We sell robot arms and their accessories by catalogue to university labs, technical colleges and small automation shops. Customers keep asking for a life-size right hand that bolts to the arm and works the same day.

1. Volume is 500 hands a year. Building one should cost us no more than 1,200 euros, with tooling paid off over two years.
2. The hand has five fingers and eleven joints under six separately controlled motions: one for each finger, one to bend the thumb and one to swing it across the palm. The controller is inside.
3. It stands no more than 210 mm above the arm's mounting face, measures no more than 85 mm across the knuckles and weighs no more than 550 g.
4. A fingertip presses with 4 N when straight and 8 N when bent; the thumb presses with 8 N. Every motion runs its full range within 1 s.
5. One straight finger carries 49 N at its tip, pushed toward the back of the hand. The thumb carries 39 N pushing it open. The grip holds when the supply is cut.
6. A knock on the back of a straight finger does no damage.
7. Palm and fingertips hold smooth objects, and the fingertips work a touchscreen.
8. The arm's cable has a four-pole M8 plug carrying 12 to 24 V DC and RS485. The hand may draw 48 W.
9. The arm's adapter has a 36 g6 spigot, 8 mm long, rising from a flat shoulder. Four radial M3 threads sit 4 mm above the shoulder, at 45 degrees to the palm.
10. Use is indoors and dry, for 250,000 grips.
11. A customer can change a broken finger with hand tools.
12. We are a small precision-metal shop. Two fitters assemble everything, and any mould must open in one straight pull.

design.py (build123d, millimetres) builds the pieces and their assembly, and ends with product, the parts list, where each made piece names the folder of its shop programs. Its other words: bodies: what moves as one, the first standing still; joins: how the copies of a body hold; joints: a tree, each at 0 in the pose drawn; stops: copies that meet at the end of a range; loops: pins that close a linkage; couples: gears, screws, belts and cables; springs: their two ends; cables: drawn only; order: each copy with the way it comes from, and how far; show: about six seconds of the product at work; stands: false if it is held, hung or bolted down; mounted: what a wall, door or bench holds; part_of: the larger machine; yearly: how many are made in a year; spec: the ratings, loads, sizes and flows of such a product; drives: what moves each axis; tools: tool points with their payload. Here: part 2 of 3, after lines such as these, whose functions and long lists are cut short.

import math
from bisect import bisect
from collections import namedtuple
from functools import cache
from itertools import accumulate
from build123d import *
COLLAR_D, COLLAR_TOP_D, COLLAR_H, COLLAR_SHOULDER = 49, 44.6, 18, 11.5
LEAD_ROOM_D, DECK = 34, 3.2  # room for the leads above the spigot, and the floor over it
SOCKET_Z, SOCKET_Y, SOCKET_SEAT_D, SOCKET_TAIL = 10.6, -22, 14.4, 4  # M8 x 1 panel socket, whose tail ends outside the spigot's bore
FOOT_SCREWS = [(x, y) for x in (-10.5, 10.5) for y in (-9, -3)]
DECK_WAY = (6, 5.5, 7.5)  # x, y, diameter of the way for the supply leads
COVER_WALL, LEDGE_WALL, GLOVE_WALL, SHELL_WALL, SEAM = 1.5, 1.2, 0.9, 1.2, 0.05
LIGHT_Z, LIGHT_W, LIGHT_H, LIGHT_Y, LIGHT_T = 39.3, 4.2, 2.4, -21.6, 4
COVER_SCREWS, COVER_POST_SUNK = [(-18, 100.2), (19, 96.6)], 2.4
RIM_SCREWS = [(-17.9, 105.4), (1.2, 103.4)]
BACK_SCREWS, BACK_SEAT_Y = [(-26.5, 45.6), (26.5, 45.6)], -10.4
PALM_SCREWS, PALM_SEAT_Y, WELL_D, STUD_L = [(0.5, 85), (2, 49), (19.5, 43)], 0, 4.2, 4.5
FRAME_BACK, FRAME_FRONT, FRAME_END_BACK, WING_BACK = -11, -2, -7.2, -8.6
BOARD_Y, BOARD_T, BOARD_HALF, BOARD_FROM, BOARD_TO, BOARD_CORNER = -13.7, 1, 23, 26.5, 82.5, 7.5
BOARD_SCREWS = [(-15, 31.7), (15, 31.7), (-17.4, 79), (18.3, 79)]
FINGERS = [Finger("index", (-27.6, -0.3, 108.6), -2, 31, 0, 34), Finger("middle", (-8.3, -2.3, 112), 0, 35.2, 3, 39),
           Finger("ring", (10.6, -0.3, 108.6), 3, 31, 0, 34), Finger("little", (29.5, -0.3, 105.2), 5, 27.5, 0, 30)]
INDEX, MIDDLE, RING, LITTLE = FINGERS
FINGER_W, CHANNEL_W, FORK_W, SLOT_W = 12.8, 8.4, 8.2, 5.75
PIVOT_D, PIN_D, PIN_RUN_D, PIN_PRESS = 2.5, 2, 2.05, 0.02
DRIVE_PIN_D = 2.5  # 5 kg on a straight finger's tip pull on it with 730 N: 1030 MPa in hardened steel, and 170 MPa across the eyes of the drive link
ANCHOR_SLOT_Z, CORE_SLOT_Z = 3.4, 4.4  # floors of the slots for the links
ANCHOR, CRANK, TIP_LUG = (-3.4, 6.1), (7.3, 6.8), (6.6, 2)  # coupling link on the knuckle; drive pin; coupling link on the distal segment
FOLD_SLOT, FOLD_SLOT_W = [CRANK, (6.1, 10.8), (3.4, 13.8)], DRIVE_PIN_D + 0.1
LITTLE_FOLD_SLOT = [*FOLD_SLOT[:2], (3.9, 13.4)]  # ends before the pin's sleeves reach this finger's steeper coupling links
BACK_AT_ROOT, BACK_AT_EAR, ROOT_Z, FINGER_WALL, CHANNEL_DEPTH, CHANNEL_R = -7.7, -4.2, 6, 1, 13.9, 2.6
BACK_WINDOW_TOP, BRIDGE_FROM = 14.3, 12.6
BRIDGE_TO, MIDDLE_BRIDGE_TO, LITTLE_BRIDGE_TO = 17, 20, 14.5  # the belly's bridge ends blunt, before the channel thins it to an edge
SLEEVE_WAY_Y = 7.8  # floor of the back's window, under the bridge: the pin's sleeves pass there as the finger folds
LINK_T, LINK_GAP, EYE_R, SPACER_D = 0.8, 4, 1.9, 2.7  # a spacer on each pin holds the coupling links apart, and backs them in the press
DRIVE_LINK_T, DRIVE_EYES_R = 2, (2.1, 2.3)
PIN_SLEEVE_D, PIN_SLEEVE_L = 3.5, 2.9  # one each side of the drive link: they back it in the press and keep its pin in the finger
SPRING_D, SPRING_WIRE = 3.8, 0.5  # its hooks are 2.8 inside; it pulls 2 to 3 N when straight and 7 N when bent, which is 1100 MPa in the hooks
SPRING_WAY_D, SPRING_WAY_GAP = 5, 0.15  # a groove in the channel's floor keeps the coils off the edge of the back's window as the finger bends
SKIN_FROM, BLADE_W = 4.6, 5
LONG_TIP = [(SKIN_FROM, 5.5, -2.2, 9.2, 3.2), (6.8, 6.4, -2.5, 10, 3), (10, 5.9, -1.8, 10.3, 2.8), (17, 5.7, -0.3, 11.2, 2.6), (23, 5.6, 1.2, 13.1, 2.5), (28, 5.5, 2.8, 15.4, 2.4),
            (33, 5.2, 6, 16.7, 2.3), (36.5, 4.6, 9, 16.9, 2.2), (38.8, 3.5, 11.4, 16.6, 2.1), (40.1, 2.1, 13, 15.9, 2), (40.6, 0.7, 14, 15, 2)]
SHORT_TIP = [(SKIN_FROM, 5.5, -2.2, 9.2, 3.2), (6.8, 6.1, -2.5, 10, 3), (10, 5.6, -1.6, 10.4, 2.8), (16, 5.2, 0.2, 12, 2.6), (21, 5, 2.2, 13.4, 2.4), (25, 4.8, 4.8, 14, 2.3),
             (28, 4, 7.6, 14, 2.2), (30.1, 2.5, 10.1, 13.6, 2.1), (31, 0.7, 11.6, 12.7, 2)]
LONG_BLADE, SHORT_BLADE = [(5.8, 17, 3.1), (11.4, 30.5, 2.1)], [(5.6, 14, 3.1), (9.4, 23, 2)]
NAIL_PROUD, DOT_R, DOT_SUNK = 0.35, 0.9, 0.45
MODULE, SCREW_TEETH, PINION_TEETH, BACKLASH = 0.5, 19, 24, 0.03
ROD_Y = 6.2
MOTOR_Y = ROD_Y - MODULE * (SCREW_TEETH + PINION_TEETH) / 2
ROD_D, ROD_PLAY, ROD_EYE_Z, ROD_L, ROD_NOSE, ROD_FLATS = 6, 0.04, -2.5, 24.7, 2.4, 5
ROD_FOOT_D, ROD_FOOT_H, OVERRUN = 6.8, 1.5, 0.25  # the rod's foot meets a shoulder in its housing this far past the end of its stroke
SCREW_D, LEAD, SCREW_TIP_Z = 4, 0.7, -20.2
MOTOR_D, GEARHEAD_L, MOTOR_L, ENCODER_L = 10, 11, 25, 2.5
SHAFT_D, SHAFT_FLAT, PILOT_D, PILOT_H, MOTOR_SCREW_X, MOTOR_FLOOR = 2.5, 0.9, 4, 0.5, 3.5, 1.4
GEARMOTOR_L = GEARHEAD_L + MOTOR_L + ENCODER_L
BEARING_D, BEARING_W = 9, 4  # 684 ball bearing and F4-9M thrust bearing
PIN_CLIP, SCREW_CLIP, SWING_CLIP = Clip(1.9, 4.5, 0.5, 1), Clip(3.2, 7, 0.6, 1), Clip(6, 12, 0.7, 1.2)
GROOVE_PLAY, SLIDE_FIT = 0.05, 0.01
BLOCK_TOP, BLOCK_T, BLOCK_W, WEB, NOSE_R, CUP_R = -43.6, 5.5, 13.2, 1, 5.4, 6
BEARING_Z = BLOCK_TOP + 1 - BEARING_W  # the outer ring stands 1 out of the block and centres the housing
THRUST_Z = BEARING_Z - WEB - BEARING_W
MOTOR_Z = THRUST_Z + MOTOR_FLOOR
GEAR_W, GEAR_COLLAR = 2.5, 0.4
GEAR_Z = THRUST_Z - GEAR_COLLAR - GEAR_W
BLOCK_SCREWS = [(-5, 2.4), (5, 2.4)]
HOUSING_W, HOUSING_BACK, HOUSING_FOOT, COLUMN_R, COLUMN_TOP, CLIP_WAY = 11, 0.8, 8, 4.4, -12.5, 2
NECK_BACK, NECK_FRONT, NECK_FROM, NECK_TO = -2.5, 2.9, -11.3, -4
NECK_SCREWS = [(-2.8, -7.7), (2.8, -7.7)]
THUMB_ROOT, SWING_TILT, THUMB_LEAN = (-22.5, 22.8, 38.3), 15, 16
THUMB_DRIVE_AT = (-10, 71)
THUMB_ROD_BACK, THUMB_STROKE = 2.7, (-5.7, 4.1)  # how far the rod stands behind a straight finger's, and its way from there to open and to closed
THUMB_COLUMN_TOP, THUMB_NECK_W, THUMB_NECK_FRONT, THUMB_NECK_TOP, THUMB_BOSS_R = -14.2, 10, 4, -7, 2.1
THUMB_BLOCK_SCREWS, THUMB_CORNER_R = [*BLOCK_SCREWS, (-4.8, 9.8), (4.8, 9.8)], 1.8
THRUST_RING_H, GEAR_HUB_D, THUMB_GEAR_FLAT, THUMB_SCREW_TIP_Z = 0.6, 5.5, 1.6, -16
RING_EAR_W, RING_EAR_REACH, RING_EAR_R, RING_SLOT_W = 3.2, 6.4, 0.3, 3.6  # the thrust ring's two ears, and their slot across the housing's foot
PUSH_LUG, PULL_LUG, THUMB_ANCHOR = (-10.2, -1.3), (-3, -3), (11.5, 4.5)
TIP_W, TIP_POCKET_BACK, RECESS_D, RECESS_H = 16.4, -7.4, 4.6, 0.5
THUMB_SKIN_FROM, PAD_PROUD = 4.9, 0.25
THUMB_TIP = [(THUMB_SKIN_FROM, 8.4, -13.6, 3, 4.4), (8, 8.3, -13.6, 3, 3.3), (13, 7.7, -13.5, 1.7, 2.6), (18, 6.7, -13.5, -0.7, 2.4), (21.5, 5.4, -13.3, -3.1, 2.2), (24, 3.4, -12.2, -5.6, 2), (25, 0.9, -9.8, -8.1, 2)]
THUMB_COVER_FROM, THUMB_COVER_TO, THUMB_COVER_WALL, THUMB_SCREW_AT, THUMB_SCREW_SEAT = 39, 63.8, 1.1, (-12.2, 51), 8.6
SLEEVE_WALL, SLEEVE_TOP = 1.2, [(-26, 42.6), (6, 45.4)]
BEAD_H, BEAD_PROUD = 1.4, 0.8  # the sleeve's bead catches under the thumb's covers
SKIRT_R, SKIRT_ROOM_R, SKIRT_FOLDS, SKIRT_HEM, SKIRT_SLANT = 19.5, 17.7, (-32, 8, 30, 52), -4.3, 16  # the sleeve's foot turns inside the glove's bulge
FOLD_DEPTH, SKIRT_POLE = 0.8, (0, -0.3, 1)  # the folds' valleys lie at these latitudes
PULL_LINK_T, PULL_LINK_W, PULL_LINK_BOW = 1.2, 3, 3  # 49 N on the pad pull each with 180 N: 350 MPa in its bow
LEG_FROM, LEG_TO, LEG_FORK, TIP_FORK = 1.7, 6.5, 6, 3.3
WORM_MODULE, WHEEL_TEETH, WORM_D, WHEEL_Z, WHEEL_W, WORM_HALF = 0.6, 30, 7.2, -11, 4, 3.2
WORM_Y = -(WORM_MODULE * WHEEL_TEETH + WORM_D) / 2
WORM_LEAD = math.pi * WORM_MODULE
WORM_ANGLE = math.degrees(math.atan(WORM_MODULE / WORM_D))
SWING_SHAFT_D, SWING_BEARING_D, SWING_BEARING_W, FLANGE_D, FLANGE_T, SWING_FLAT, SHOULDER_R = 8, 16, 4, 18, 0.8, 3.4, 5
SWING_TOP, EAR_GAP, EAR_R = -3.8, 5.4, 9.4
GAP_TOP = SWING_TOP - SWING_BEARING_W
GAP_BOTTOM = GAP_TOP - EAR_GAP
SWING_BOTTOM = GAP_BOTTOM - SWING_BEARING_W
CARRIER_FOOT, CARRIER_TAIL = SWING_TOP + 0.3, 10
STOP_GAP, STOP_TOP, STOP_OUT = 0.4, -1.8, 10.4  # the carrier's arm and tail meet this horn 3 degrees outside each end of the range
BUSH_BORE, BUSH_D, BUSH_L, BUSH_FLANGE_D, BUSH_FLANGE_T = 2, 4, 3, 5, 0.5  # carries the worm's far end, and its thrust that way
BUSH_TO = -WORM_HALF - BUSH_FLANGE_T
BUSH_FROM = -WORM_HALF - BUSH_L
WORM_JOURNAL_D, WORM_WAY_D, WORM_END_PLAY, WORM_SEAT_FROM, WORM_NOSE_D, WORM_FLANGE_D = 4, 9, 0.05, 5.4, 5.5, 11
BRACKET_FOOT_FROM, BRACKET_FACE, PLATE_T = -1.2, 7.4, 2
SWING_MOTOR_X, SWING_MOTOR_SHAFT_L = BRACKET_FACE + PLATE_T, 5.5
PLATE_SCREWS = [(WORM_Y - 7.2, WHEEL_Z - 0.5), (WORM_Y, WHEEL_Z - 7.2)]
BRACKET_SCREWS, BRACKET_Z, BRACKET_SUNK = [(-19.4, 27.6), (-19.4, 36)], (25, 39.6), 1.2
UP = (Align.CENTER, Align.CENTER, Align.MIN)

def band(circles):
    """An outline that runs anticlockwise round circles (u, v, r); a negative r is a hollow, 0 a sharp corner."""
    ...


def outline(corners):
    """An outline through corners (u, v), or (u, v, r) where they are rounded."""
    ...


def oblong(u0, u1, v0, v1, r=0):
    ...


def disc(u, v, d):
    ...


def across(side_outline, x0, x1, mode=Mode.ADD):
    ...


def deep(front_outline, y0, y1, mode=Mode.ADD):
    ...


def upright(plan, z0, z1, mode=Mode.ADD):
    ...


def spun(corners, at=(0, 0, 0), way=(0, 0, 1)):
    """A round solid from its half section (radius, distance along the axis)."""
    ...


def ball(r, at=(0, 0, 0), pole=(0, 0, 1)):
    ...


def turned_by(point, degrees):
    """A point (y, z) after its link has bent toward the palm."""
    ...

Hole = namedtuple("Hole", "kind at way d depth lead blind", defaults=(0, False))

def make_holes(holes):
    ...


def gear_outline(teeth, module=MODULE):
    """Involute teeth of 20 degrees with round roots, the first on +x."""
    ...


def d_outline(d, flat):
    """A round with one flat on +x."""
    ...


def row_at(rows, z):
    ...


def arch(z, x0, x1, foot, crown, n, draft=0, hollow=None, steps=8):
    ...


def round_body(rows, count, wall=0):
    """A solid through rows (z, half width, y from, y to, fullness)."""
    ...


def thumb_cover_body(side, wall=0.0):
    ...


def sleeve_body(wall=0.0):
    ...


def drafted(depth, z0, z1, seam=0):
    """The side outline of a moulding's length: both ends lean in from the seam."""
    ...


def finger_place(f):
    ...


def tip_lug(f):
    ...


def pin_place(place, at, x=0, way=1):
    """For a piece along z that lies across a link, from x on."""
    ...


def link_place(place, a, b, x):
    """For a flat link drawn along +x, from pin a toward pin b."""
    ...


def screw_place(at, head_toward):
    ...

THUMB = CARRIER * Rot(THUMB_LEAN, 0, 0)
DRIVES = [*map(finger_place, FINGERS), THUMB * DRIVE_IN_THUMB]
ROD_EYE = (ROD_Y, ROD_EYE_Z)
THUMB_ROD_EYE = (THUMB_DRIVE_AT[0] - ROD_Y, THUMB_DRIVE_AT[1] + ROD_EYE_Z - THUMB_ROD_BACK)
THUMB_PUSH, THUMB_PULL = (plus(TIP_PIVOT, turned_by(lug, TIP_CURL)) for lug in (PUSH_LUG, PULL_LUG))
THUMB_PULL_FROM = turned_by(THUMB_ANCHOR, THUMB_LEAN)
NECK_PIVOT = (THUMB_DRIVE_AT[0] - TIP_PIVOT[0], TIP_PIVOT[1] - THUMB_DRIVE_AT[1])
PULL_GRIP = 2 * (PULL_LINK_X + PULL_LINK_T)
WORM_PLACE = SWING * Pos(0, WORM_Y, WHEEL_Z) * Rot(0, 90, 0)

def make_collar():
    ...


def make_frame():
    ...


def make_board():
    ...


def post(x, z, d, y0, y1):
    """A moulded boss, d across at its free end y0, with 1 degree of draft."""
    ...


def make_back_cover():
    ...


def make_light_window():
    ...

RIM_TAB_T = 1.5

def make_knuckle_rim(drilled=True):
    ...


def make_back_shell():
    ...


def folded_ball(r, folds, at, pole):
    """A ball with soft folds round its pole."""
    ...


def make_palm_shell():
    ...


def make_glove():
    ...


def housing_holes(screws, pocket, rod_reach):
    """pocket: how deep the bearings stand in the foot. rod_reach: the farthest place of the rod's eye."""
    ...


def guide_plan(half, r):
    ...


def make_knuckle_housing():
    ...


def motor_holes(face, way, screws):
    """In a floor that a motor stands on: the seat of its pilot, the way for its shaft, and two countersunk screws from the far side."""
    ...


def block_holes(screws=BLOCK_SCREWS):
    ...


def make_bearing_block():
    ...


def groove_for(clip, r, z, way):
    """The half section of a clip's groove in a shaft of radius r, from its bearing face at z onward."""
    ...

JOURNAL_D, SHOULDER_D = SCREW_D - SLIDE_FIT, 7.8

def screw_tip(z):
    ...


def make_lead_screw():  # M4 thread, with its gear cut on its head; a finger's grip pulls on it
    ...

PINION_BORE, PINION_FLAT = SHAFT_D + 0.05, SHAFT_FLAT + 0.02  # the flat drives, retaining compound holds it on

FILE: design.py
def broach_pilot(z, depth, blind=False):
    """The largest drill that fits beside the flat of a motor shaft's bore."""
    room = PINION_BORE / 2 + PINION_FLAT
    return Hole("drill", (round(PINION_FLAT - room / 2, 2), 0, z), (0, 0, -1), int(room * 20) / 20, depth, blind=blind)


def make_pinion():
    with BuildPart() as part:
        upright(gear_outline(PINION_TEETH), 0, GEAR_W)
        upright(d_outline(PINION_BORE, PINION_FLAT), 0, GEAR_W, Mode.SUBTRACT)
    return part.part


ROD_THREAD, ROD_SLOT_W, ROD_SLOT_FLOOR = 20.4, DRIVE_LINK_T + 0.15, -DRIVE_EYES_R[0] - 0.3
ROD_PIN_HOLE = Hole("ream", (ROD_FLATS / 2, 0, 0), (-1, 0, 0), PIN_D - PIN_PRESS, ROD_FLATS)


def rod_section():
    r, foot = (ROD_D - ROD_PLAY) / 2, ROD_FOOT_D / 2
    return [(foot, -ROD_L), (foot, ROD_FOOT_H - ROD_L), (r, ROD_FOOT_H - ROD_L), (r, ROD_NOSE - 0.8), (r - 0.8, ROD_NOSE)]


def make_push_rod():  # origin at its eye; its M4 bore is the nut, and holds the grease
    with BuildPart() as part:
        add(spun([(0, -ROD_L), *rod_section(), (0, ROD_NOSE)]))
        for x0, x1 in ((-4, -ROD_FLATS / 2), (-ROD_SLOT_W / 2, ROD_SLOT_W / 2), (ROD_FLATS / 2, 4)):
            across(oblong(-4, 4, ROD_SLOT_FLOOR, ROD_NOSE), x0, x1, Mode.SUBTRACT)
        make_holes([Hole("tap", (0, 0, -ROD_L), (0, 0, 1), SCREW_D, ROD_THREAD, blind=True), ROD_PIN_HOLE])
    return part.part


# ==== Fingers
def back_y(length, z):
    return BACK_AT_ROOT + (BACK_AT_EAR - BACK_AT_ROOT) * (z - ROOT_Z) / (length - ROOT_Z)


RIVET_PLAY, RIVET_HEAD_D, RIVET_HEAD_H = 0.04, 3.8, 0.5
RIVET_TAIL_D, RIVET_TAIL_L, RIVET_HOLLOW_D, RIVET_HOLLOW_SUNK, RIVET_ROLL_D, RIVET_ROLL_H = 2, 0.6, 1.3, 0.2, 2.8, 0.3


def rivet_holes(at, grip):
    """Through both ears of a fork; the rivet's shoulder stops on a step in the far one."""
    mouth, way = (grip / 2, *at), (-1, 0, 0)
    return [Hole("drill", mouth, way, RIVET_TAIL_D, grip), Hole("sink", mouth, way, PIVOT_D, grip - RIVET_TAIL_L)]


def proximal_holes(length):
    return [Hole("ream", (FINGER_W / 2, 0, 0), (-1, 0, 0), PIVOT_D, FINGER_W), *rivet_holes((0, length), FINGER_W)]


def channel_plane(length):
    """Square to the segment's back, with its x across the finger and its origin on the channel's floor."""
    return Plane((0, back_y(length, -6) + FINGER_WALL, -6), x_dir=(1, 0, 0), z_dir=(0, back_y(length, 1) - back_y(length, 0), 1))


def spring_way(length):
    """Its z is the groove's axis, from the tip's pivot toward the root, along the spring where that leans farthest to the back."""
    lean = math.asin(math.hypot(*ANCHOR) / length)
    along = Plane((0, 0, length), x_dir=(1, 0, 0), z_dir=(0, -math.sin(lean), -math.cos(lean)))
    return along.shift_origin(along.origin - along.y_dir * ((SPRING_WAY_D - SPRING_D) / 2 - SPRING_WAY_GAP))


def crowned(z, back, back_crown, belly):
    half, belly_crown = FINGER_W / 2 + 0.8, 1.6
    ends = [(x, y, z) for x, y in ((half, back + back_crown), (half, belly - belly_crown), (-half, belly - belly_crown), (-half, back + back_crown))]
    return Wire([arch(z, -half, half, back + back_crown, back, 2), Edge.make_line(ends[0], ends[1]), arch(z, -half, half, belly - belly_crown, belly, 2), Edge.make_line(ends[2], ends[3])])


def proximal(length, bridge_to, fold_slot=FOLD_SLOT):
    half, gap, top = FINGER_W / 2, CHANNEL_W / 2, length + 5
    with BuildPart() as part:
        across(band([(0, 0, 3.4), (6.6, 0.6, -3), (*CRANK, 3.2), (6.6, length - 15.2, 3.4), (8.2, length - 7.2, -4.4), (0, length, 3.6), (-8.6, length - 5.4), (-8.6, 9.8)]), -half, half)
        add(Solid.make_loft([crowned(-5, back_y(length, -5), 5.6, 11), crowned(top, back_y(length, top), 1.8, 8.2)], ruled=True), mode=Mode.INTERSECT)
        for side in (-1, 1):  # the waist below the ears
            waist = Wire([Edge.make_three_point_arc((side * 6.5, length - 14), (side * 6, length - 8.5), (side * 6.5, length - 3)), Edge.make_line((side * 6.5, length - 3), (side * 6.5, length - 14))])
            deep(Face(waist), -9, 12, Mode.SUBTRACT)
        extrude(channel_plane(length) * oblong(-gap, gap, 0, CHANNEL_DEPTH, CHANNEL_R), length + 14, dir=channel_plane(length).z_dir, mode=Mode.SUBTRACT)
        extrude(spring_way(length) * disc(0, 0, SPRING_WAY_D), length - BRIDGE_FROM, dir=spring_way(length).z_dir, mode=Mode.SUBTRACT)
        deep(oblong(-gap, gap, -8, BRIDGE_FROM, 1.6), -9, 12, Mode.SUBTRACT)
        deep(oblong(-gap, gap, -8, BACK_WINDOW_TOP, 1.6), -9, SLEEVE_WAY_Y, Mode.SUBTRACT)
        deep(oblong(-gap, gap, length - 4.2, top + 3, 1.6), -9, 12, Mode.SUBTRACT)
        deep(oblong(-gap, gap, bridge_to, top + 3, 2.6), 1, 12, Mode.SUBTRACT)
        with BuildSketch(Plane.YZ) as slot:
            SlotArc(Edge.make_three_point_arc(*fold_slot), FOLD_SLOT_W)
        extrude(slot.sketch, half, both=True, mode=Mode.SUBTRACT)
        make_holes(proximal_holes(length))
    return part.part


def make_proximal_segment():
    return proximal(INDEX.length, BRIDGE_TO)


def make_middle_proximal_segment():
    return proximal(MIDDLE.length, MIDDLE_BRIDGE_TO)


def make_little_proximal_segment():
    return proximal(LITTLE.length, LITTLE_BRIDGE_TO, LITTLE_FOLD_SLOT)


def core_holes(blade):
    return [Hole("ream", (FORK_W / 2, 0, 0), (-1, 0, 0), PIVOT_D, FORK_W), Hole("ream", (FORK_W / 2, *TIP_LUG), (-1, 0, 0), PIN_RUN_D, FORK_W),
            Hole("drill", (BLADE_W / 2, *blade[0][:2]), (-1, 0, 0), 3, BLADE_W)]  # keys the silicone


def distal_core(blade):
    bridge = SKIN_FROM + 1.8
    with BuildPart() as part:
        across(band([(0, 0, 3.1), (*TIP_LUG, 2.2), (7.7, SKIN_FROM), (7.7, bridge), (-0.8, bridge), (-0.8, SKIN_FROM)]), -FORK_W / 2, FORK_W / 2)
        across(outline([(-0.8, bridge), (7.7, bridge), (blade[0][0] + 2.6, blade[0][1]), (blade[0][0] - 3, blade[0][1])]), -BLADE_W / 2, BLADE_W / 2)
        across(band(blade), -BLADE_W / 2, BLADE_W / 2)
        across(oblong(-5, 10, -5, CORE_SLOT_Z), -SLOT_W / 2, SLOT_W / 2, Mode.SUBTRACT)
        make_holes(core_holes(blade))
    return part.part


@cache
def make_distal_core():
    return distal_core(LONG_BLADE)


@cache
def make_little_distal_core():
    return distal_core(SHORT_BLADE)


def tip_form(rows, nail_from, dots_z, dots_x, pad_seam=None):
    """A silicone tip's outside, with its nail and dotted pad. pad_seam: the side outline of a raised pad."""
    form = round_body(rows, 26)
    z, half, back = row_at(rows, nail_from)[:3]
    nail = Solid.extrude(Plane.YZ.offset(-half + 0.8) * outline([(back - 2, z + 1), (back + 3, z - 1.5, 1.4), (rows[-1][2] - 1, rows[-1][0] - 0.5), (back - 2, rows[-1][0] - 0.5)]), (2 * half - 1.6, 0, 0))
    with BuildPart() as part:
        add(form)
        add(nail & (Pos(0, -NAIL_PROUD, NAIL_PROUD / 2) * form))
        dots, proud = [], PAD_PROUD if pad_seam else 0
        if pad_seam:
            add(Solid.extrude(Plane.YZ.offset(-10) * outline(pad_seam), (20, 0, 0)) & (Pos(0, proud, 0) * form))
        for z, half, y0, y1, n in (row_at(rows, z) for z in dots_z):
            dots += [(x, (y0 + y1) / 2 + (y1 - y0) / 2 * (1 - abs(x / half) ** n) ** (1 / n) + proud - DOT_SUNK - 0.1, z) for x in dots_x]
        add([ball(DOT_R, at, (0.1, 1, 0.1)) for at in dots])
    return part.part


@cache
def long_tip_form():
    return tip_form(LONG_TIP, 33.2, range(13, 36, 3), (-2.6, 0, 2.6))


@cache
def short_tip_form():
    return tip_form(SHORT_TIP, 25, range(12, 28, 3), (-2.4, 0, 2.4))


@cache
def thumb_tip_form():
    return tip_form(THUMB_TIP, 12, range(8, 20, 3), (-4, -1.4, 1.4, 4), [(-1.2, THUMB_SKIN_FROM + 1), (6, THUMB_SKIN_FROM + 1), (6, 23), (-5.6, 23), (-2, 14, 20)])


def skin_over(form, core):
    with BuildPart() as part:
        add(form)
        add(core, mode=Mode.SUBTRACT)
    return part.part


def make_fingertip():
    return skin_over(long_tip_form(), make_distal_core())


def make_little_fingertip():
    return skin_over(short_tip_form(), make_little_distal_core())


def flat_link(length, t, holes=(PIN_D - PIN_PRESS,) * 2, eyes=(EYE_R, EYE_R), waist=1.3):
    near, far = (0, 0, eyes[0]), (length, 0, eyes[1])
    with BuildPart() as part:
        if length > 12:
            upright(band([near, (3.6, -waist - 4, -4), (length - 3.6, -waist - 4, -4), far, (length - 3.6, waist + 4, -4), (3.6, waist + 4, -4)]), 0, t)
        else:
            upright(band([near, far]), 0, t)
        make_holes(Hole("ream", (x, 0, t), (0, 0, -1), d, t) for x, d in zip((0, length), holes))
    return part.part


def make_coupling_link():
    return flat_link(math.dist(ANCHOR, tip_lug(INDEX)), LINK_T)


def make_middle_coupling_link():
    return flat_link(math.dist(ANCHOR, tip_lug(MIDDLE)), LINK_T)


def make_little_coupling_link():
    return flat_link(math.dist(ANCHOR, tip_lug(LITTLE)), LINK_T)


def make_drive_link():
    return flat_link(math.dist(ROD_EYE, CRANK), DRIVE_LINK_T, (PIN_RUN_D, DRIVE_PIN_D - PIN_PRESS), DRIVE_EYES_R)


def make_link_spacer():
    return ring(PIN_RUN_D, SPACER_D, 0, LINK_GAP)


def make_pin_sleeve():
    return ring(DRIVE_PIN_D - PIN_PRESS, PIN_SLEEVE_D, 0, PIN_SLEEVE_L)


def pin_head(r):
    """The half section of a pin's head, which lies below z = 0."""
    head = RIVET_HEAD_D / 2
    return [(head - 0.3, -RIVET_HEAD_H), (head, 0.3 - RIVET_HEAD_H), (head, 0), (r, 0)]


def rivet_shank(grip):
    r, tail = (PIVOT_D - RIVET_PLAY) / 2, (RIVET_TAIL_D - RIVET_PLAY) / 2
    return [*pin_head(r), (r, grip - RIVET_TAIL_L), (tail, grip - RIVET_TAIL_L)]


def rivet(grip):
    """A shouldered pivot pin as set. Its hollow tail is rolled over the far ear alone, so the fork isn't drawn together, and it drills out for a repair."""
    shank, hollow, roll, top = rivet_shank(grip), RIVET_HOLLOW_D / 2, RIVET_ROLL_D / 2, grip + RIVET_ROLL_H
    with BuildPart() as part:
        add(spun([(0, -RIVET_HEAD_H), *shank, (shank[-1][0], grip), (roll, grip), (roll, top, 0.2), (hollow, top), (hollow, grip - RIVET_HOLLOW_SUNK), (0, grip - RIVET_HOLLOW_SUNK)]))
    return part.part


RIVETS = {"finger": FINGER_W, "thumb": TIP_W - 2 * RECESS_H}


def make_finger_rivet():
    return rivet(RIVETS["finger"])


def make_thumb_rivet():
    return rivet(RIVETS["thumb"])


def spring_ends(f):
    """Inside its hooks, which bear on the far faces of the spacer at the knuckle and of the rivet of the middle joint."""
    a, b = Vector(0, *ANCHOR), Vector(0, 0, f.length)
    way = (b - a).normalized()
    return a - way * SPACER_D / 2, b + way * (PIVOT_D - RIVET_PLAY) / 2


def spring_length(f):
    a, b = spring_ends(f)
    return (b - a).length


def spring(f):
    with BuildPart() as part:
        Cylinder(SPRING_D / 2, spring_length(f), align=UP)
        Cylinder(SPRING_D / 2 - SPRING_WIRE, spring_length(f), align=UP, mode=Mode.SUBTRACT)
    return part.part


def make_return_spring():
    return spring(INDEX)


def make_middle_return_spring():
    return spring(MIDDLE)


def make_little_return_spring():
    return spring(LITTLE)


def spring_place(f):
    a, b = spring_ends(f)
    return finger_place(f) * Plane(a, z_dir=b - a).location


# ==== Thumb
THUMB_SCREW_IN_DRIVE = (THUMB_DRIVE_AT[0] - THUMB_SCREW_AT[0], THUMB_SCREW_AT[1] - THUMB_DRIVE_AT[1])


# The thumb closes by pushing its rod, so its thrust bearing lies above the block, on a ring that stands on the ball bearing's outer ring.
# It opens by pulling: the housing then holds that ring down by its ears, and the ring holds the ball bearing in its seat.
THUMB_THRUST_Z = BEARING_Z + BEARING_W + THRUST_RING_H
RING_SLOT_TOP = THUMB_THRUST_Z + GROOVE_PLAY
THUMB_EYE_Z = ROD_EYE_Z - THUMB_ROD_BACK


def thumb_foot_front():
    """The corners of housing and base at the thumb's back."""
    return [(x, y, THUMB_CORNER_R) for x, y in THUMB_BLOCK_SCREWS[:1:-1]]


def thumb_housing_holes():
    return [*housing_holes(THUMB_BLOCK_SCREWS, THUMB_THRUST_Z + BEARING_W + 0.3 - BLOCK_TOP, THUMB_EYE_Z + THUMB_STROKE[1]), Hole("ream", (PULL_GRIP / 2, *NECK_PIVOT), (-1, 0, 0), PIVOT_D, PULL_GRIP),
            *(Hole("tap", (side * HOUSING_W / 2, *THUMB_SCREW_IN_DRIVE), (-side, 0, 0), 1.6, 3.4, blind=True) for side in (-1, 1))]


def make_thumb_housing():  # in the drive's coordinates; 49 N on the pad bend its neck with 140 MPa
    half, (y, z), r = BLOCK_W / 2, NECK_PIVOT, 1.6
    with BuildPart() as part:
        upright(band([(-half, HOUSING_BACK), (half, HOUSING_BACK), *thumb_foot_front()]), BLOCK_TOP, BLOCK_TOP + HOUSING_FOOT)
        upright(guide_plan(HOUSING_W / 2, COLUMN_R), BLOCK_TOP, THUMB_NECK_TOP)
        across(oblong(THUMB_NECK_FRONT, 14, THUMB_COLUMN_TOP, 0, r), -7, 7, Mode.SUBTRACT)
        across(outline([(HOUSING_BACK + 1, THUMB_COLUMN_TOP), (HOUSING_BACK + 1, THUMB_NECK_TOP), (y + r, THUMB_NECK_TOP, r), (y + THUMB_BOSS_R, z), (y - THUMB_BOSS_R, z),
                        (y - THUMB_BOSS_R, NECK_FROM, 2.4), (HOUSING_BACK, NECK_FROM, r), (HOUSING_BACK, THUMB_COLUMN_TOP)]), -THUMB_NECK_W / 2, THUMB_NECK_W / 2)
        across(disc(y, z, 2 * THUMB_BOSS_R), -PULL_GRIP / 2, PULL_GRIP / 2)
        across(oblong(ROD_Y - RING_SLOT_W / 2, ROD_Y + RING_SLOT_W / 2, BLOCK_TOP, RING_SLOT_TOP), -half, half, Mode.SUBTRACT)
        make_holes(thumb_housing_holes())
    return part.part


BASE_PIVOT, LEG_FORK_W = (THUMB_DRIVE_AT[0], -THUMB_DRIVE_AT[1]), THUMB_NECK_W + 0.1


def thumb_base_holes():
    return [*block_holes(THUMB_BLOCK_SCREWS), Hole("ream", (PULL_GRIP / 2, *BASE_PIVOT), (-1, 0, 0), PIVOT_D, PULL_GRIP)]


def make_thumb_base():  # the thumb's bearing block, on a forked leg; in the drive's coordinates
    half, leg, (y, z) = BLOCK_W / 2, THUMB_NECK_W / 2, BASE_PIVOT
    inner, outer, waist = y - LEG_FROM, y - LEG_TO, MOTOR_Y - 3.4
    with BuildPart() as part:
        upright(band([(-leg, outer), (leg, outer), (leg, waist), (half, MOTOR_Y), *thumb_foot_front(), (-half, MOTOR_Y), (-leg, waist)]), BLOCK_TOP - BLOCK_T, BLOCK_TOP)
        upright(band([(-leg, outer), (leg, outer), (leg, waist), (half, MOTOR_Y), (0, MOTOR_Y, CUP_R), (-half, MOTOR_Y), (-leg, waist)]), THRUST_Z, BLOCK_TOP)
        across(band([(outer, BLOCK_TOP), (outer, z + LEG_FORK + 4), (y - 4.4, z + LEG_FORK), (y + 2.4, z + LEG_FORK), (y + 2.4, z + LEG_FORK + 3), (inner, z + 15), (inner, BLOCK_TOP)]), -leg, leg)
        across(band([(y - 4.4, z + LEG_FORK + 3), (y - 4.4, z + LEG_FORK), (y, z, 3.2), (y + 2.4, z + LEG_FORK), (y + 2.4, z + LEG_FORK + 3)]), -PULL_GRIP / 2, PULL_GRIP / 2)
        across(oblong(y - 8, y + 6, z - 5, z + LEG_FORK), -LEG_FORK_W / 2, LEG_FORK_W / 2, Mode.SUBTRACT)
        make_holes(thumb_base_holes())
    return part.part


def thumb_screw_section():
    """From below: clip, journal, collar, undercut, thread. The rod's foot meets the collar when the thumb is open."""
    r, collar, stop = JOURNAL_D / 2, ROD_FOOT_D / 2, THUMB_EYE_Z + THUMB_STROKE[0] - OVERRUN - ROD_L
    groove, under, neck = groove_for(SCREW_CLIP, r, GEAR_Z, -1)[::-1], THUMB_THRUST_Z + BEARING_W, (SCREW_D - 1) / 2
    end = groove[0][1] - SCREW_CLIP.land - 0.3
    return [(r - 0.3, end), (r, end + 0.3), *groove, (r, under), (collar, under), (collar, stop), (neck, stop), (neck, stop + 1.2), (r, stop + 1.2), *screw_tip(THUMB_SCREW_TIP_Z)]


def make_thumb_lead_screw():
    section = thumb_screw_section()
    with BuildPart() as part:
        add(spun([(0, section[0][1]), *section, (0, section[-1][1])]))
        upright(oblong(THUMB_GEAR_FLAT, 3, -3, 3), section[0][1], BEARING_Z, Mode.SUBTRACT)
    return part.part


THUMB_GEAR_TOP = BEARING_Z - GROOVE_PLAY


def make_thumb_gear():  # its hub reaches up to the ball bearing's inner ring
    with BuildPart() as part:
        upright(gear_outline(SCREW_TEETH), GEAR_Z, GEAR_Z + GEAR_W)
        upright(disc(0, 0, GEAR_HUB_D), GEAR_Z, THUMB_GEAR_TOP)
        upright(d_outline(SCREW_D, THUMB_GEAR_FLAT + SLIDE_FIT), GEAR_Z, THUMB_GEAR_TOP, Mode.SUBTRACT)
    return part.part


THRUST_RING_D, THRUST_RING_BORE = BEARING_D - 0.2, 7


def make_thrust_ring():
    with BuildPart() as part:
        with BuildSketch() as plan:
            Circle(THRUST_RING_D / 2)
            Rectangle(2 * RING_EAR_REACH, RING_EAR_W)
            fillet(plan.vertices(), RING_EAR_R)
            Circle(THRUST_RING_BORE / 2, mode=Mode.SUBTRACT)
        extrude(amount=THRUST_RING_H)
    return part.part


LUG_PIN_HOLE = Hole("ream", (TIP_W / 2, *PULL_LUG), (-1, 0, 0), PIN_D - PIN_PRESS, TIP_W)


def tip_core_holes():
    recesses = [Hole("seat", (side * TIP_W / 2, *at), (-side, 0, 0), RECESS_D, RECESS_H) for side in (1, -1) for at in ((0, 0), PUSH_LUG)]
    return [*recesses, *(hole for at in ((0, 0), PUSH_LUG) for hole in rivet_holes(at, RIVETS["thumb"])), Hole("drill", (FORK_W / 2, -6.6, 12), (-1, 0, 0), 4, FORK_W)]


TIP_POCKET_HALF = PULL_GRIP / 2 + 0.1


@cache
def make_thumb_tip_core():
    with BuildPart() as part:
        across(band([(*PUSH_LUG, 2.8), (-6.6, -4.2, -1.6), (*PULL_LUG, 2), (0, 0, 2.9), (1.8, THUMB_SKIN_FROM), (-12.4, THUMB_SKIN_FROM)]), -TIP_W / 2, TIP_W / 2)
        across(band([(-11, THUMB_SKIN_FROM), (-0.2, THUMB_SKIN_FROM), (-7.6, 16.5, 3.2)]), -FORK_W / 2, FORK_W / 2)
        upright(oblong(-TIP_POCKET_HALF, TIP_POCKET_HALF, TIP_POCKET_BACK, 8, 1.6), -6, TIP_FORK, Mode.SUBTRACT)  # for the neck and the long links
        across(oblong(-15, 0, -6, TIP_FORK), -ROD_SLOT_W / 2, ROD_SLOT_W / 2, Mode.SUBTRACT)  # for the push link
        make_holes([*tip_core_holes(), LUG_PIN_HOLE])
    return part.part


def make_thumb_tip():
    return skin_over(thumb_tip_form(), make_thumb_tip_core())


def make_thumb_push_link():
    return flat_link(math.dist(THUMB_ROD_EYE, THUMB_PUSH), DRIVE_LINK_T, (PIN_RUN_D, PIVOT_D), DRIVE_EYES_R)


def make_thumb_coupling_link():  # bowed to stay inside the cover
    length = math.dist(THUMB_PULL_FROM, THUMB_PULL)
    with BuildPart() as part:
        with BuildSketch():
            SlotArc(Edge.make_three_point_arc((0, 0), (length / 2, PULL_LINK_BOW), (length, 0)), PULL_LINK_W)
        extrude(amount=PULL_LINK_T, dir=(0, 0, 1))
        for x, r in ((0, DRIVE_EYES_R[1]), (length, EYE_R)):
            upright(disc(x, 0, 2 * r), 0, PULL_LINK_T)
        make_holes(Hole("ream", (x, 0, PULL_LINK_T), (0, 0, -1), d, PULL_LINK_T) for x, d in ((0, PIVOT_D), (length, PIN_RUN_D)))
    return part.part


def clevis_section(grip=PULL_GRIP):
    r = (PIVOT_D - RIVET_PLAY) / 2
    groove = groove_for(PIN_CLIP, r, grip, 1)
    end = groove[-1][1] + PIN_CLIP.land
    return [*pin_head(r), *groove, (r, end - 0.2), (r - 0.2, end)]


def rod_pin_section():
    r = PIN_D / 2
    return [*pin_head(r), (r, ROD_FLATS - 0.2), (r - 0.2, ROD_FLATS)]


def headed_pin(section):
    with BuildPart() as part:
        add(spun([(0, section[0][1]), *section, (0, section[-1][1])]))
    return part.part


def make_clevis_pin():  # held by a clip, as no press could reach the thumb's root inside the glove
    return headed_pin(clevis_section())


def make_knuckle_pin():
    return headed_pin(clevis_section(FINGER_W))


def make_thumb_rod_pin():
    return headed_pin(rod_pin_section())


def thumb_cover(side):
    """x runs toward the thumb's pad, y across it."""
    x, z = THUMB_SCREW_AT
    with BuildPart() as part:
        add(thumb_cover_body(side))
        across(drafted(side * 12, THUMB_COVER_FROM, THUMB_COVER_TO), -25, 5, Mode.INTERSECT)
        add(thumb_cover_body(side, THUMB_COVER_WALL), mode=Mode.SUBTRACT)
        add(post(x, z, 5, side * HOUSING_W / 2, side * 12) & thumb_cover_body(side, THUMB_COVER_WALL / 2))
        make_holes([Hole("seat", (x, side * 12, z), (0, -side, 0), 3.4, 12 - THUMB_SCREW_SEAT), Hole("drill", (x, side * 12, z), (0, -side, 0), 1.8, 8)])
    return part.part


def make_thumb_cover():
    return thumb_cover(-1)


def make_thumb_inner_cover():
    return thumb_cover(1)


def below_hem():
    tilt = Rot(SKIRT_SLANT - THUMB_LEAN, 0, 0)
    return tilt * Solid.make_cylinder(40, 40, Plane((0, 0, SKIRT_HEM - 40)))


def make_thumb_sleeve():
    with BuildPart() as part:
        add(sleeve_body())
        across(outline([*SLEEVE_TOP, (30, 30), (30, -30), (-30, -30)]), -30, 30, Mode.INTERSECT)
        add(folded_ball(SKIRT_R, SKIRT_FOLDS, (0, 0, 0), SKIRT_POLE))
        bead = Solid.make_box(60, 12, BEAD_H, Plane((-30, -16, THUMB_COVER_FROM - SEAM - BEAD_H))) - sleeve_body(SLEEVE_WALL + BEAD_PROUD)
        add(sleeve_body(SLEEVE_WALL) - bead, mode=Mode.SUBTRACT)
        add(ball(SKIRT_ROOM_R, pole=SKIRT_POLE), mode=Mode.SUBTRACT)
        add(below_hem(), mode=Mode.SUBTRACT)
    return part.part


# ==== Thumb swing
def carrier_holes():
    return [Hole("ream", (THUMB_NECK_W / 2, *at), (-1, 0, 0), PIVOT_D, THUMB_NECK_W) for at in ((0, 0), THUMB_ANCHOR)]


def journal_section():
    """From the carrier's lower end up to its shoulder."""
    r = (SWING_SHAFT_D - SLIDE_FIT) / 2
    groove = groove_for(SWING_CLIP, r, SWING_BOTTOM, -1)[::-1]
    end = groove[0][1] - SWING_CLIP.land
    return [(r - 0.4, end), (r, end + 0.4), *groove, (r, SWING_TOP), (SHOULDER_R - 0.1, SWING_TOP), (SHOULDER_R - 0.1, CARRIER_FOOT)]


def make_thumb_carrier():  # one piece with its journal
    section, tail = journal_section(), CARRIER_FOOT + 2.4
    with BuildPart() as part:
        across(band([(-CARRIER_TAIL, CARRIER_FOOT), (CARRIER_TAIL, CARRIER_FOOT), (*THUMB_ANCHOR, 2.5), (0, 0, 3.2), (-6, tail + 2, -2), (-CARRIER_TAIL, tail)]), -THUMB_NECK_W / 2, THUMB_NECK_W / 2)
        add(spun([(0, section[0][1]), *section, (0, CARRIER_FOOT)]))
        upright(oblong(SWING_FLAT, 5, -5, 5), section[0][1], GAP_TOP, Mode.SUBTRACT)
        make_holes(carrier_holes())
    return part.part


WHEEL_HUB_Z = (GAP_BOTTOM + 0.05 - WHEEL_Z, GAP_TOP - 0.05 - WHEEL_Z)

# The wheel is lapped in on its worm and runs in grease: bedded 0.02 deep, its flanks bear about 60 MPa.
def make_worm_wheel():  # helical, as the hob cuts no throat
    twist = math.degrees(WHEEL_W * math.tan(math.radians(WORM_ANGLE)) / (WORM_MODULE * WHEEL_TEETH / 2))
    with BuildPart() as part:
        add(Solid.extrude_linear_with_rotation(Pos(0, 0, -WHEEL_W / 2) * Rot(0, 0, -twist / 2) * gear_outline(WHEEL_TEETH, WORM_MODULE), (0, 0, 0), (0, 0, WHEEL_W), twist))
        upright(disc(0, 0, 2 * SHOULDER_R), *WHEEL_HUB_Z)
        upright(d_outline(SWING_SHAFT_D, SWING_FLAT + SLIDE_FIT), *WHEEL_HUB_Z, Mode.SUBTRACT)
    return part.part


WORM_TIP_R, WORM_ROOT_R, WORM_PHASE = WORM_D / 2 + WORM_MODULE, WORM_D / 2 - 1.2 * WORM_MODULE, 0.25
WORM_GROOVE_FLOOR = WORM_LEAD / 2 - 2 * 1.2 * WORM_MODULE * math.tan(math.radians(20))
WORM_PIVOT_R, WORM_JOURNAL_R, WORM_END = BUSH_BORE / 2 - 0.015, WORM_JOURNAL_D / 2 - 0.015, SWING_MOTOR_X - MOTOR_FLOOR - 0.4
WORM_SECTION = [(WORM_PIVOT_R - 0.2, BUSH_FROM), (WORM_PIVOT_R, BUSH_FROM + 0.2), (WORM_PIVOT_R, -WORM_HALF), (WORM_TIP_R, -WORM_HALF), (WORM_TIP_R, WORM_HALF),
                (WORM_JOURNAL_R, WORM_HALF), (WORM_JOURNAL_R, WORM_END - 0.2), (WORM_JOURNAL_R - 0.2, WORM_END)]
WORM_BORE_L = 3.8
WORM_PILOT = broach_pilot(WORM_END, WORM_BORE_L + 1.6, blind=True)


def make_worm():  # slides on the flat of the motor's shaft, and bears on a bronze face at each end
    flank = (WORM_TIP_R + 0.2 - WORM_ROOT_R) * math.tan(math.radians(20))
    groove = Plane.XZ * outline([(WORM_ROOT_R, -WORM_GROOVE_FLOOR / 2), (WORM_TIP_R + 0.2, -WORM_GROOVE_FLOOR / 2 - flank), (WORM_TIP_R + 0.2, WORM_GROOVE_FLOOR / 2 + flank), (WORM_ROOT_R, WORM_GROOVE_FLOOR / 2)])
    one_turn = Solid.sweep(groove, Edge.make_helix(WORM_LEAD, WORM_LEAD, WORM_D / 2), is_frenet=True)
    with BuildPart() as part:
        add(Rot(0, 0, 40) * spun([(0, BUSH_FROM), *WORM_SECTION, (0, WORM_END)]))
        for k in range(-3, 2):
            add(Pos(0, 0, (k + WORM_PHASE) * WORM_LEAD) * one_turn, mode=Mode.SUBTRACT)
        upright(d_outline(PINION_BORE, PINION_FLAT), WORM_END - WORM_BORE_L, WORM_END, Mode.SUBTRACT)
        r, floor = WORM_PILOT.d / 2, WORM_PILOT.depth
        add(spun([(0, 0), (r, 0), (r, floor), (0, floor + 0.6 * r)], WORM_PILOT.at, WORM_PILOT.way), mode=Mode.SUBTRACT)  # room for the chips
    return part.part


def worm_bearing_section():
    nose, body, flange, end = WORM_NOSE_D / 2, (WORM_WAY_D + 0.02) / 2, (WORM_FLANGE_D - 0.03) / 2, SWING_MOTOR_X - MOTOR_FLOOR
    return [(nose, WORM_HALF + WORM_END_PLAY), (nose, WORM_SEAT_FROM), (body - 0.2, WORM_SEAT_FROM), (body, WORM_SEAT_FROM + 0.2), (body, BRACKET_FACE), (flange, BRACKET_FACE), (flange, end)]


def make_worm_bearing():  # the motor plate clamps its flange, and is centred by it
    section = worm_bearing_section()
    with BuildPart() as part:
        add(spun([(WORM_JOURNAL_D / 2, section[0][1]), *section, (WORM_JOURNAL_D / 2, section[-1][1])]))
    return part.part


def plate_holes():
    toward_worm, screws = (-1, 0, 0), [(SWING_MOTOR_X, WORM_Y, WHEEL_Z + z) for z in (-MOTOR_SCREW_X, MOTOR_SCREW_X)]
    return [Hole("seat", (BRACKET_FACE, WORM_Y, WHEEL_Z), (1, 0, 0), WORM_FLANGE_D, PLATE_T - MOTOR_FLOOR), *motor_holes((SWING_MOTOR_X, WORM_Y, WHEEL_Z), toward_worm, screws),
            *(Hole("drill", (BRACKET_FACE, *at), (1, 0, 0), 2.2, PLATE_T) for at in PLATE_SCREWS)]


def make_motor_plate():
    with BuildPart() as part:
        across(band([(WORM_Y, WHEEL_Z, WORM_FLANGE_D / 2 + 0.8), *((*at, 2.2) for at in PLATE_SCREWS)]), BRACKET_FACE, SWING_MOTOR_X)
        make_holes(plate_holes())
    return part.part


def in_swing(y, z):
    """A point of the hand's side outline in the swing's."""
    return turned_by((y - THUMB_ROOT[1], z - THUMB_ROOT[2]), -SWING_TILT)


BRACKET_SEAT_Y, EAR_TOP, EAR_BOTTOM = FRAME_FRONT - BRACKET_SUNK, SWING_TOP - FLANGE_T, SWING_BOTTOM + FLANGE_T
STOP_FACE, GAP_FLOOR = -THUMB_NECK_W / 2 - STOP_GAP, -WORM_MODULE * (WHEEL_TEETH + 2) / 2 - 0.4


def bracket_holes():
    x, toward = (-1, 0, 0), (0, *turned_by((1, 0), -SWING_TILT))
    return [Hole("seat", (BRACKET_FACE, WORM_Y, WHEEL_Z), x, WORM_WAY_D, BRACKET_FACE - BUSH_TO, 0.2), Hole("ream", (BUSH_TO, WORM_Y, WHEEL_Z), x, BUSH_D, BUSH_TO - BUSH_FROM),
            Hole("seat", (0, 0, EAR_TOP), (0, 0, -1), SWING_BEARING_D - 0.01, EAR_TOP - EAR_BOTTOM + 0.3), *(Hole("tap", (BRACKET_FACE, *at), x, 2, 4.6, blind=True) for at in PLATE_SCREWS),
            *(Hole("tap", (at - THUMB_ROOT[0], *in_swing(BRACKET_SEAT_Y, z)), toward, 2.5, 5.4, blind=True) for at, z in BRACKET_SCREWS)]


def make_swing_bracket():
    low, high, (y, z) = *BRACKET_Z, PLATE_SCREWS[1]
    with BuildPart() as part:
        upright(band([(0, 0, EAR_R), (BUSH_FROM, -8.2), (BUSH_FROM, WORM_Y), (BRACKET_FACE, WORM_Y), (BRACKET_FACE, -5.8)]), EAR_BOTTOM, EAR_TOP)
        horn = outline([(-STOP_OUT, STOP_FACE), (BUSH_FROM, -STOP_OUT), (STOP_FACE, -STOP_OUT), (STOP_FACE, STOP_FACE)])
        upright(horn - disc(0, 0, FLANGE_D + 0.4), EAR_TOP, STOP_TOP)
        upright(band([(-STOP_OUT, STOP_FACE), (BUSH_FROM, -STOP_OUT), (0, 0, EAR_R)]), GAP_TOP, EAR_TOP)
        across(band([(WORM_Y, EAR_TOP), (WORM_Y, WHEEL_Z, 3), (WORM_Y, EAR_BOTTOM)]), BUSH_FROM, BRACKET_FACE)
        across(band([(WORM_Y, EAR_TOP), (WORM_Y - 0.6, WHEEL_Z, 5.2), (WORM_Y, EAR_BOTTOM)]), BUSH_TO, BRACKET_FACE)
        across(band([(WORM_Y, EAR_TOP), (-17.4, -3.8, -2), in_swing(BRACKET_SEAT_Y + 2, high), in_swing(BRACKET_SEAT_Y, high), in_swing(BRACKET_SEAT_Y, low), in_swing(BRACKET_SEAT_Y + 2, low),
                     (y, z, 2.2), (y + 2.2, EAR_BOTTOM)]), BRACKET_FOOT_FROM, BRACKET_FACE)
        across(oblong(GAP_FLOOR, 15, GAP_BOTTOM, GAP_TOP, 1.6), -15, 15, Mode.SUBTRACT)
        across(oblong(-20, -8.2, -20, EAR_BOTTOM + 2, 1.6), -15, BUSH_FROM + 1.4, Mode.SUBTRACT)  # clears the glove
        make_holes(bracket_holes())
    return part.part


# ==== Bought parts
def make_gearmotor():
    r, can, end = MOTOR_D / 2, MOTOR_D / 2 - 0.05, GEARHEAD_L + MOTOR_L
    with BuildPart() as part:
        add(spun([(0, 0), (r - 0.2, 0), (r, 0.2), (r, GEARHEAD_L), (can, GEARHEAD_L), (can, end), (r, end), (r, GEARMOTOR_L - 0.5), (r - 0.5, GEARMOTOR_L), (0, GEARMOTOR_L)]))
        upright(disc(0, 0, PILOT_D - 0.02), -PILOT_H, 0)
        make_holes(Hole("drill", (x, 0, 0), (0, 0, 1), 1.6, 3.2) for x in (-MOTOR_SCREW_X, MOTOR_SCREW_X))
        upright(disc(0, 0, SHAFT_D + 0.04), -PILOT_H, 5, Mode.SUBTRACT)
    return part.part


def make_motor_shaft(length=MOTOR_Z - GEAR_Z, flat=GEAR_W):
    with BuildPart() as part:
        upright(disc(0, 0, SHAFT_D), flat - length, 4.95)
        upright(d_outline(SHAFT_D, SHAFT_FLAT), -length, flat - length)
    return part.part


def ring(bore, outside, z0, z1):
    with BuildPart() as part:
        add(spun([(bore / 2, z0), (outside / 2, z0), (outside / 2, z1), (bore / 2, z1)]))
    return part.part


def make_outer_ring():
    r, top = BEARING_D / 2, BEARING_W
    with BuildPart() as part:
        add(spun([(2.83, 0.3), (3.7, 0.3), (3.7, 0), (r, 0), (r, top), (3.7, top), (3.7, top - 0.3), (2.83, top - 0.3)]))
    return part.part


def make_flanged_outer_ring():
    r, flange, top, race = SWING_BEARING_D / 2, FLANGE_D / 2, SWING_BEARING_W, SHOULDER_R + 0.13
    with BuildPart() as part:
        add(spun([(race, 0.3), (6.9, 0.3), (6.9, 0), (r, 0), (r, top - FLANGE_T), (flange, top - FLANGE_T), (flange, top), (6.9, top), (6.9, top - 0.3), (race, top - 0.3)]))
    return part.part


def make_worm_bush():
    bore, r, flange = BUSH_BORE / 2, BUSH_D / 2 + 0.01, BUSH_FLANGE_D / 2
    with BuildPart() as part:
        add(spun([(bore, 0), (r, 0), (r, BUSH_L - BUSH_FLANGE_T), (flange, BUSH_L - BUSH_FLANGE_T), (flange, BUSH_L), (bore, BUSH_L)]))
    return part.part


def make_e_clip(clip):
    gap, out = 0.42 * clip.groove, clip.outside
    with BuildPart() as part:
        upright(disc(0, 0, out), 0, clip.t)
        upright(disc(0, 0, clip.groove), 0, clip.t, Mode.SUBTRACT)
        upright(outline([(0, -gap), (0.9 * gap, -gap), (0.57 * out, -0.34 * out), (0.57 * out, 0.34 * out), (0.9 * gap, gap), (0, gap)]), 0, clip.t, Mode.SUBTRACT)
    return part.part


def shank(d, length):
    return [(0, -length), (0.38 * d, -length), (d / 2, 0.12 * d - length), (d / 2, 0)]


def hexagon(flats):
    return outline([(flats / math.sqrt(3) * math.cos(k * math.pi / 3), flats / math.sqrt(3) * math.sin(k * math.pi / 3)) for k in range(6)])


def make_cap_screw(d, length):
    head, key = {1.6: (3, 1.5), 2: (3.8, 1.5), 2.5: (4.5, 2), 3: (5.5, 2.5)}[d]
    with BuildPart() as part:
        add(spun([*shank(d, length), (head / 2, 0), (head / 2, 0.9 * d), (head / 2 - 0.1 * d, d), (0, d)]))
        upright(hexagon(key), 0.45 * d, d, Mode.SUBTRACT)
    return part.part


def make_pan_screw(d, length, head=None):
    r, high = (head or 2 * d) / 2, 0.8 * d
    with BuildPart() as part:
        add(spun([*shank(d, length), (r, 0), (r, 0.45 * high), (0.6 * r, high), (0, high)]))
        for w, h in ((0.5 * d, 0.13 * d), (0.13 * d, 0.5 * d)):
            upright(oblong(-w, w, -h, h), 0.4 * high, high, Mode.SUBTRACT)
    return part.part


def make_countersunk_screw(length):  # M1.6; origin on the top of its head
    with BuildPart() as part:
        add(spun([*shank(1.6, length)[:-1], (0.8, -1), (1.5, -0.3), (1.5, 0), (0, 0)]))
        for w, h in ((0.8, 0.2), (0.2, 0.8)):
            upright(oblong(-w, w, -h, h), -0.7, 0, Mode.SUBTRACT)
    return part.part


def make_dowel(d, length):
    r = d / 2
    with BuildPart() as part:
        add(spun([(0, 0), (r - 0.2, 0), (r, 0.2), (r, length - 0.2), (r - 0.2, length), (0, length)]))
    return part.part


def make_grommet():
    bore, r, lip = 2.75, DECK_WAY[2] / 2, 1
    with BuildPart() as part:
        add(spun([(bore, -lip), (r + lip, -lip, 0.4), (r + lip, 0), (r, 0), (r, DECK), (r + lip, DECK), (r + lip, DECK + lip, 0.4), (bore, DECK + lip)]))
    return part.part


def make_socket():
    with BuildPart() as part:
        add(spun([(3, -SOCKET_TAIL), (4, -SOCKET_TAIL), (4, 0), (6, 0), (6, 1.2), (5.3, 1.2), (5.3, 6.2, 1), (4, 6.2), (4, 7.2), (3.7, 7.5), (3.2, 7.5), (3, 7.3)]))
        add((Pos(0, 0, 1.2) * Solid.extrude(hexagon(12), (0, 0, 3.4))) & spun([(4, 1.2), (6, 1.2), (7, 1.8), (7, 4), (6, 4.6), (4, 4.6)]))
    return part.part


def make_socket_insert():
    with BuildPart() as part:
        upright(disc(0, 0, 6.04), -SOCKET_TAIL, 6.4)
        with PolarLocations(1.6, 4, 45):
            with Locations((0, 0, 2.4)):
                Cylinder(0.5, 4, align=UP, mode=Mode.SUBTRACT)
    return part.part


if __name__ == "__main__":
    back, front, down = (0, -1, 0), (0, 1, 0), (0, 0, -1)
    bottom = BLOCK_TOP - BLOCK_T
    F = list(map(finger_place, FINGERS))
    screws = [d * Pos(0, ROD_Y, 0) * Rot(0, 0, -90) for d in DRIVES]
    motors = [d * Pos(0, MOTOR_Y, MOTOR_Z) for d in DRIVES]
    shafts = [m * Rot(0, 0, 90 + 180 / PINION_TEETH) for m in motors]
    rods = [d * Pos(0, ROD_Y, ROD_EYE_Z - THUMB_ROD_BACK * (k == 4)) for k, d in enumerate(DRIVES)]
    links = lambda f: [link_place(finger_place(f), ANCHOR, tip_lug(f), x) for x in (-LINK_GAP / 2 - LINK_T, LINK_GAP / 2)]
    flanged = [Pos(0, 0, GAP_TOP), Pos(0, 0, GAP_BOTTOM) * Rot(180, 0, 0)]
    thrusts = [*(s * Pos(0, 0, THRUST_Z) for s in screws[:4]), screws[4] * Pos(0, 0, THUMB_THRUST_Z + BEARING_W) * Rot(180, 0, 0)]
    clevis_pins = [pin_place(THUMB, at, -PULL_GRIP / 2) for at in ((0, 0), THUMB_PULL_FROM)]
    knuckle_pins = [pin_place(p, (0, 0), side * FINGER_W / 2, -side) for p, side in zip(F, (-1, 1, 1, 1))]  # the outer fingers' clips face their neighbours, clear of the knuckle rim
    worm = WORM_PLACE * Rot(0, 0, 180)
    socket = Plane((0, SOCKET_Y, SOCKET_Z), x_dir=(1, 0, 0), z_dir=back).location
    thumb_covers = THUMB * Rot(0, 0, 90)

    housing, block, screw, pinion, rod = make_knuckle_housing(), make_bearing_block(), make_lead_screw(), make_pinion(), make_push_rod()
    segment, tip, link, drive_link, return_spring = make_proximal_segment(), make_fingertip(), make_coupling_link(), make_drive_link(), make_return_spring()
    middle_link, little_link, thumb_link = make_middle_coupling_link(), make_little_coupling_link(), make_thumb_coupling_link()
    finger_rivet, thumb_rivet, clevis_pin, spacer, pin_sleeve = make_finger_rivet(), make_thumb_rivet(), make_clevis_pin(), make_link_spacer(), make_pin_sleeve()
    knuckle_pin = make_knuckle_pin()
    motor, shaft, clip, pin_clip = make_gearmotor(), make_motor_shaft(), make_e_clip(SCREW_CLIP), make_e_clip(PIN_CLIP)
    inner, outer = ring(SCREW_D, 5.6, 0, BEARING_W), make_outer_ring()
    swing_inner, swing_outer = ring(SWING_SHAFT_D, 2 * SHOULDER_R + 0.2, 0, SWING_BEARING_W), make_flanged_outer_ring()
    thrust_race, thrust_seat = ring(SCREW_D, BEARING_D - 0.2, 0, 1.2), ring(SCREW_D + 0.2, BEARING_D, 1.22, BEARING_W)
    link_pin, drive_pin, rod_pin, motor_screw = make_dowel(PIN_D, 8), make_dowel(DRIVE_PIN_D, 12), make_dowel(PIN_D, 5), make_countersunk_screw(4)
    plate_screw, block_screw, neck_screw, bracket_screw, collar_screw = (make_cap_screw(*size) for size in ((2, 6), (1.6, 8), (2, 8), (2.5, 10), (3, 8)))
    pan_screw, cover_screw, thumb_screw = make_pan_screw(2, 6), make_pan_screw(2, 12, 3.8), make_pan_screw(1.6, 6)

    assembly = Compound(children=[
        Location() * make_frame(),  # Frame-1
        Location() * make_collar(),  # Collar-1
        *[screw_place((x, y, COLLAR_H - DECK), down) * collar_screw for x, y in FOOT_SCREWS],  # Collar screw
        Pos(*DECK_WAY[:2], COLLAR_H - DECK) * make_grommet(),  # Grommet-1
        socket * make_socket(),  # Socket-1
        socket * make_socket_insert(),  # Socket insert-1
        Pos(0, BOARD_Y, 0) * Rot(90, 0, 0) * make_board(),  # Board-1
        *[screw_place((x, BOARD_Y - BOARD_T, z), back) * pan_screw for x, z in BOARD_SCREWS],  # Board screw
        Location() * make_back_shell(),  # Back shell-1
        Location() * make_back_cover(),  # Back cover-1
        Pos(0, LIGHT_Y + LIGHT_T, LIGHT_Z) * Rot(90, 0, 0) * make_light_window(),  # Light window-1
        Location() * make_knuckle_rim(),  # Knuckle rim-1
        Location() * make_palm_shell(),  # Palm shell-1
        Location() * make_glove(),  # Glove-1
        *[screw_place((x, BACK_SEAT_Y, z), back) * pan_screw for x, z in BACK_SCREWS],  # Shell screw
        *[screw_place((x, FRAME_BACK - RIM_TAB_T, z), back) * pan_screw for x, z in RIM_SCREWS],  # Shell screw
        *[screw_place((x, PALM_SEAT_Y, z), front) * pan_screw for x, z in PALM_SCREWS],  # Shell screw
        *[screw_place((x, FRAME_FRONT, z), front) * cover_screw for x, z in COVER_SCREWS],  # Cover screw
        *[p * housing for p in F],  # Knuckle housing
        *[p * screw_place((x, NECK_BACK - 2.4, z), back) * neck_screw for p in F for x, z in NECK_SCREWS],  # Neck screw
        *[p * block for p in F],  # Bearing block
        *[d * screw_place((x, y, bottom), down) * block_screw for d, at in zip(DRIVES, [BLOCK_SCREWS] * 4 + [THUMB_BLOCK_SCREWS]) for x, y in at],  # Block screw
        *[m * motor for m in motors],  # Gearmotor
        *[s * shaft for s in shafts],  # Gearmotor shaft
        *[d * screw_place((x, MOTOR_Y, MOTOR_Z - MOTOR_FLOOR), down) * motor_screw for d in DRIVES for x in (-MOTOR_SCREW_X, MOTOR_SCREW_X)],  # Motor screw
        *[s * Pos(0, 0, GEAR_Z - MOTOR_Z) * pinion for s in shafts],  # Pinion
        *[s * screw for s in screws[:4]],  # Lead screw
        screws[4] * make_thumb_lead_screw(),  # Thumb lead screw-1
        screws[4] * make_thumb_gear(),  # Thumb gear-1
        DRIVES[4] * Pos(0, ROD_Y, BEARING_Z + BEARING_W) * make_thrust_ring(),  # Thrust ring-1
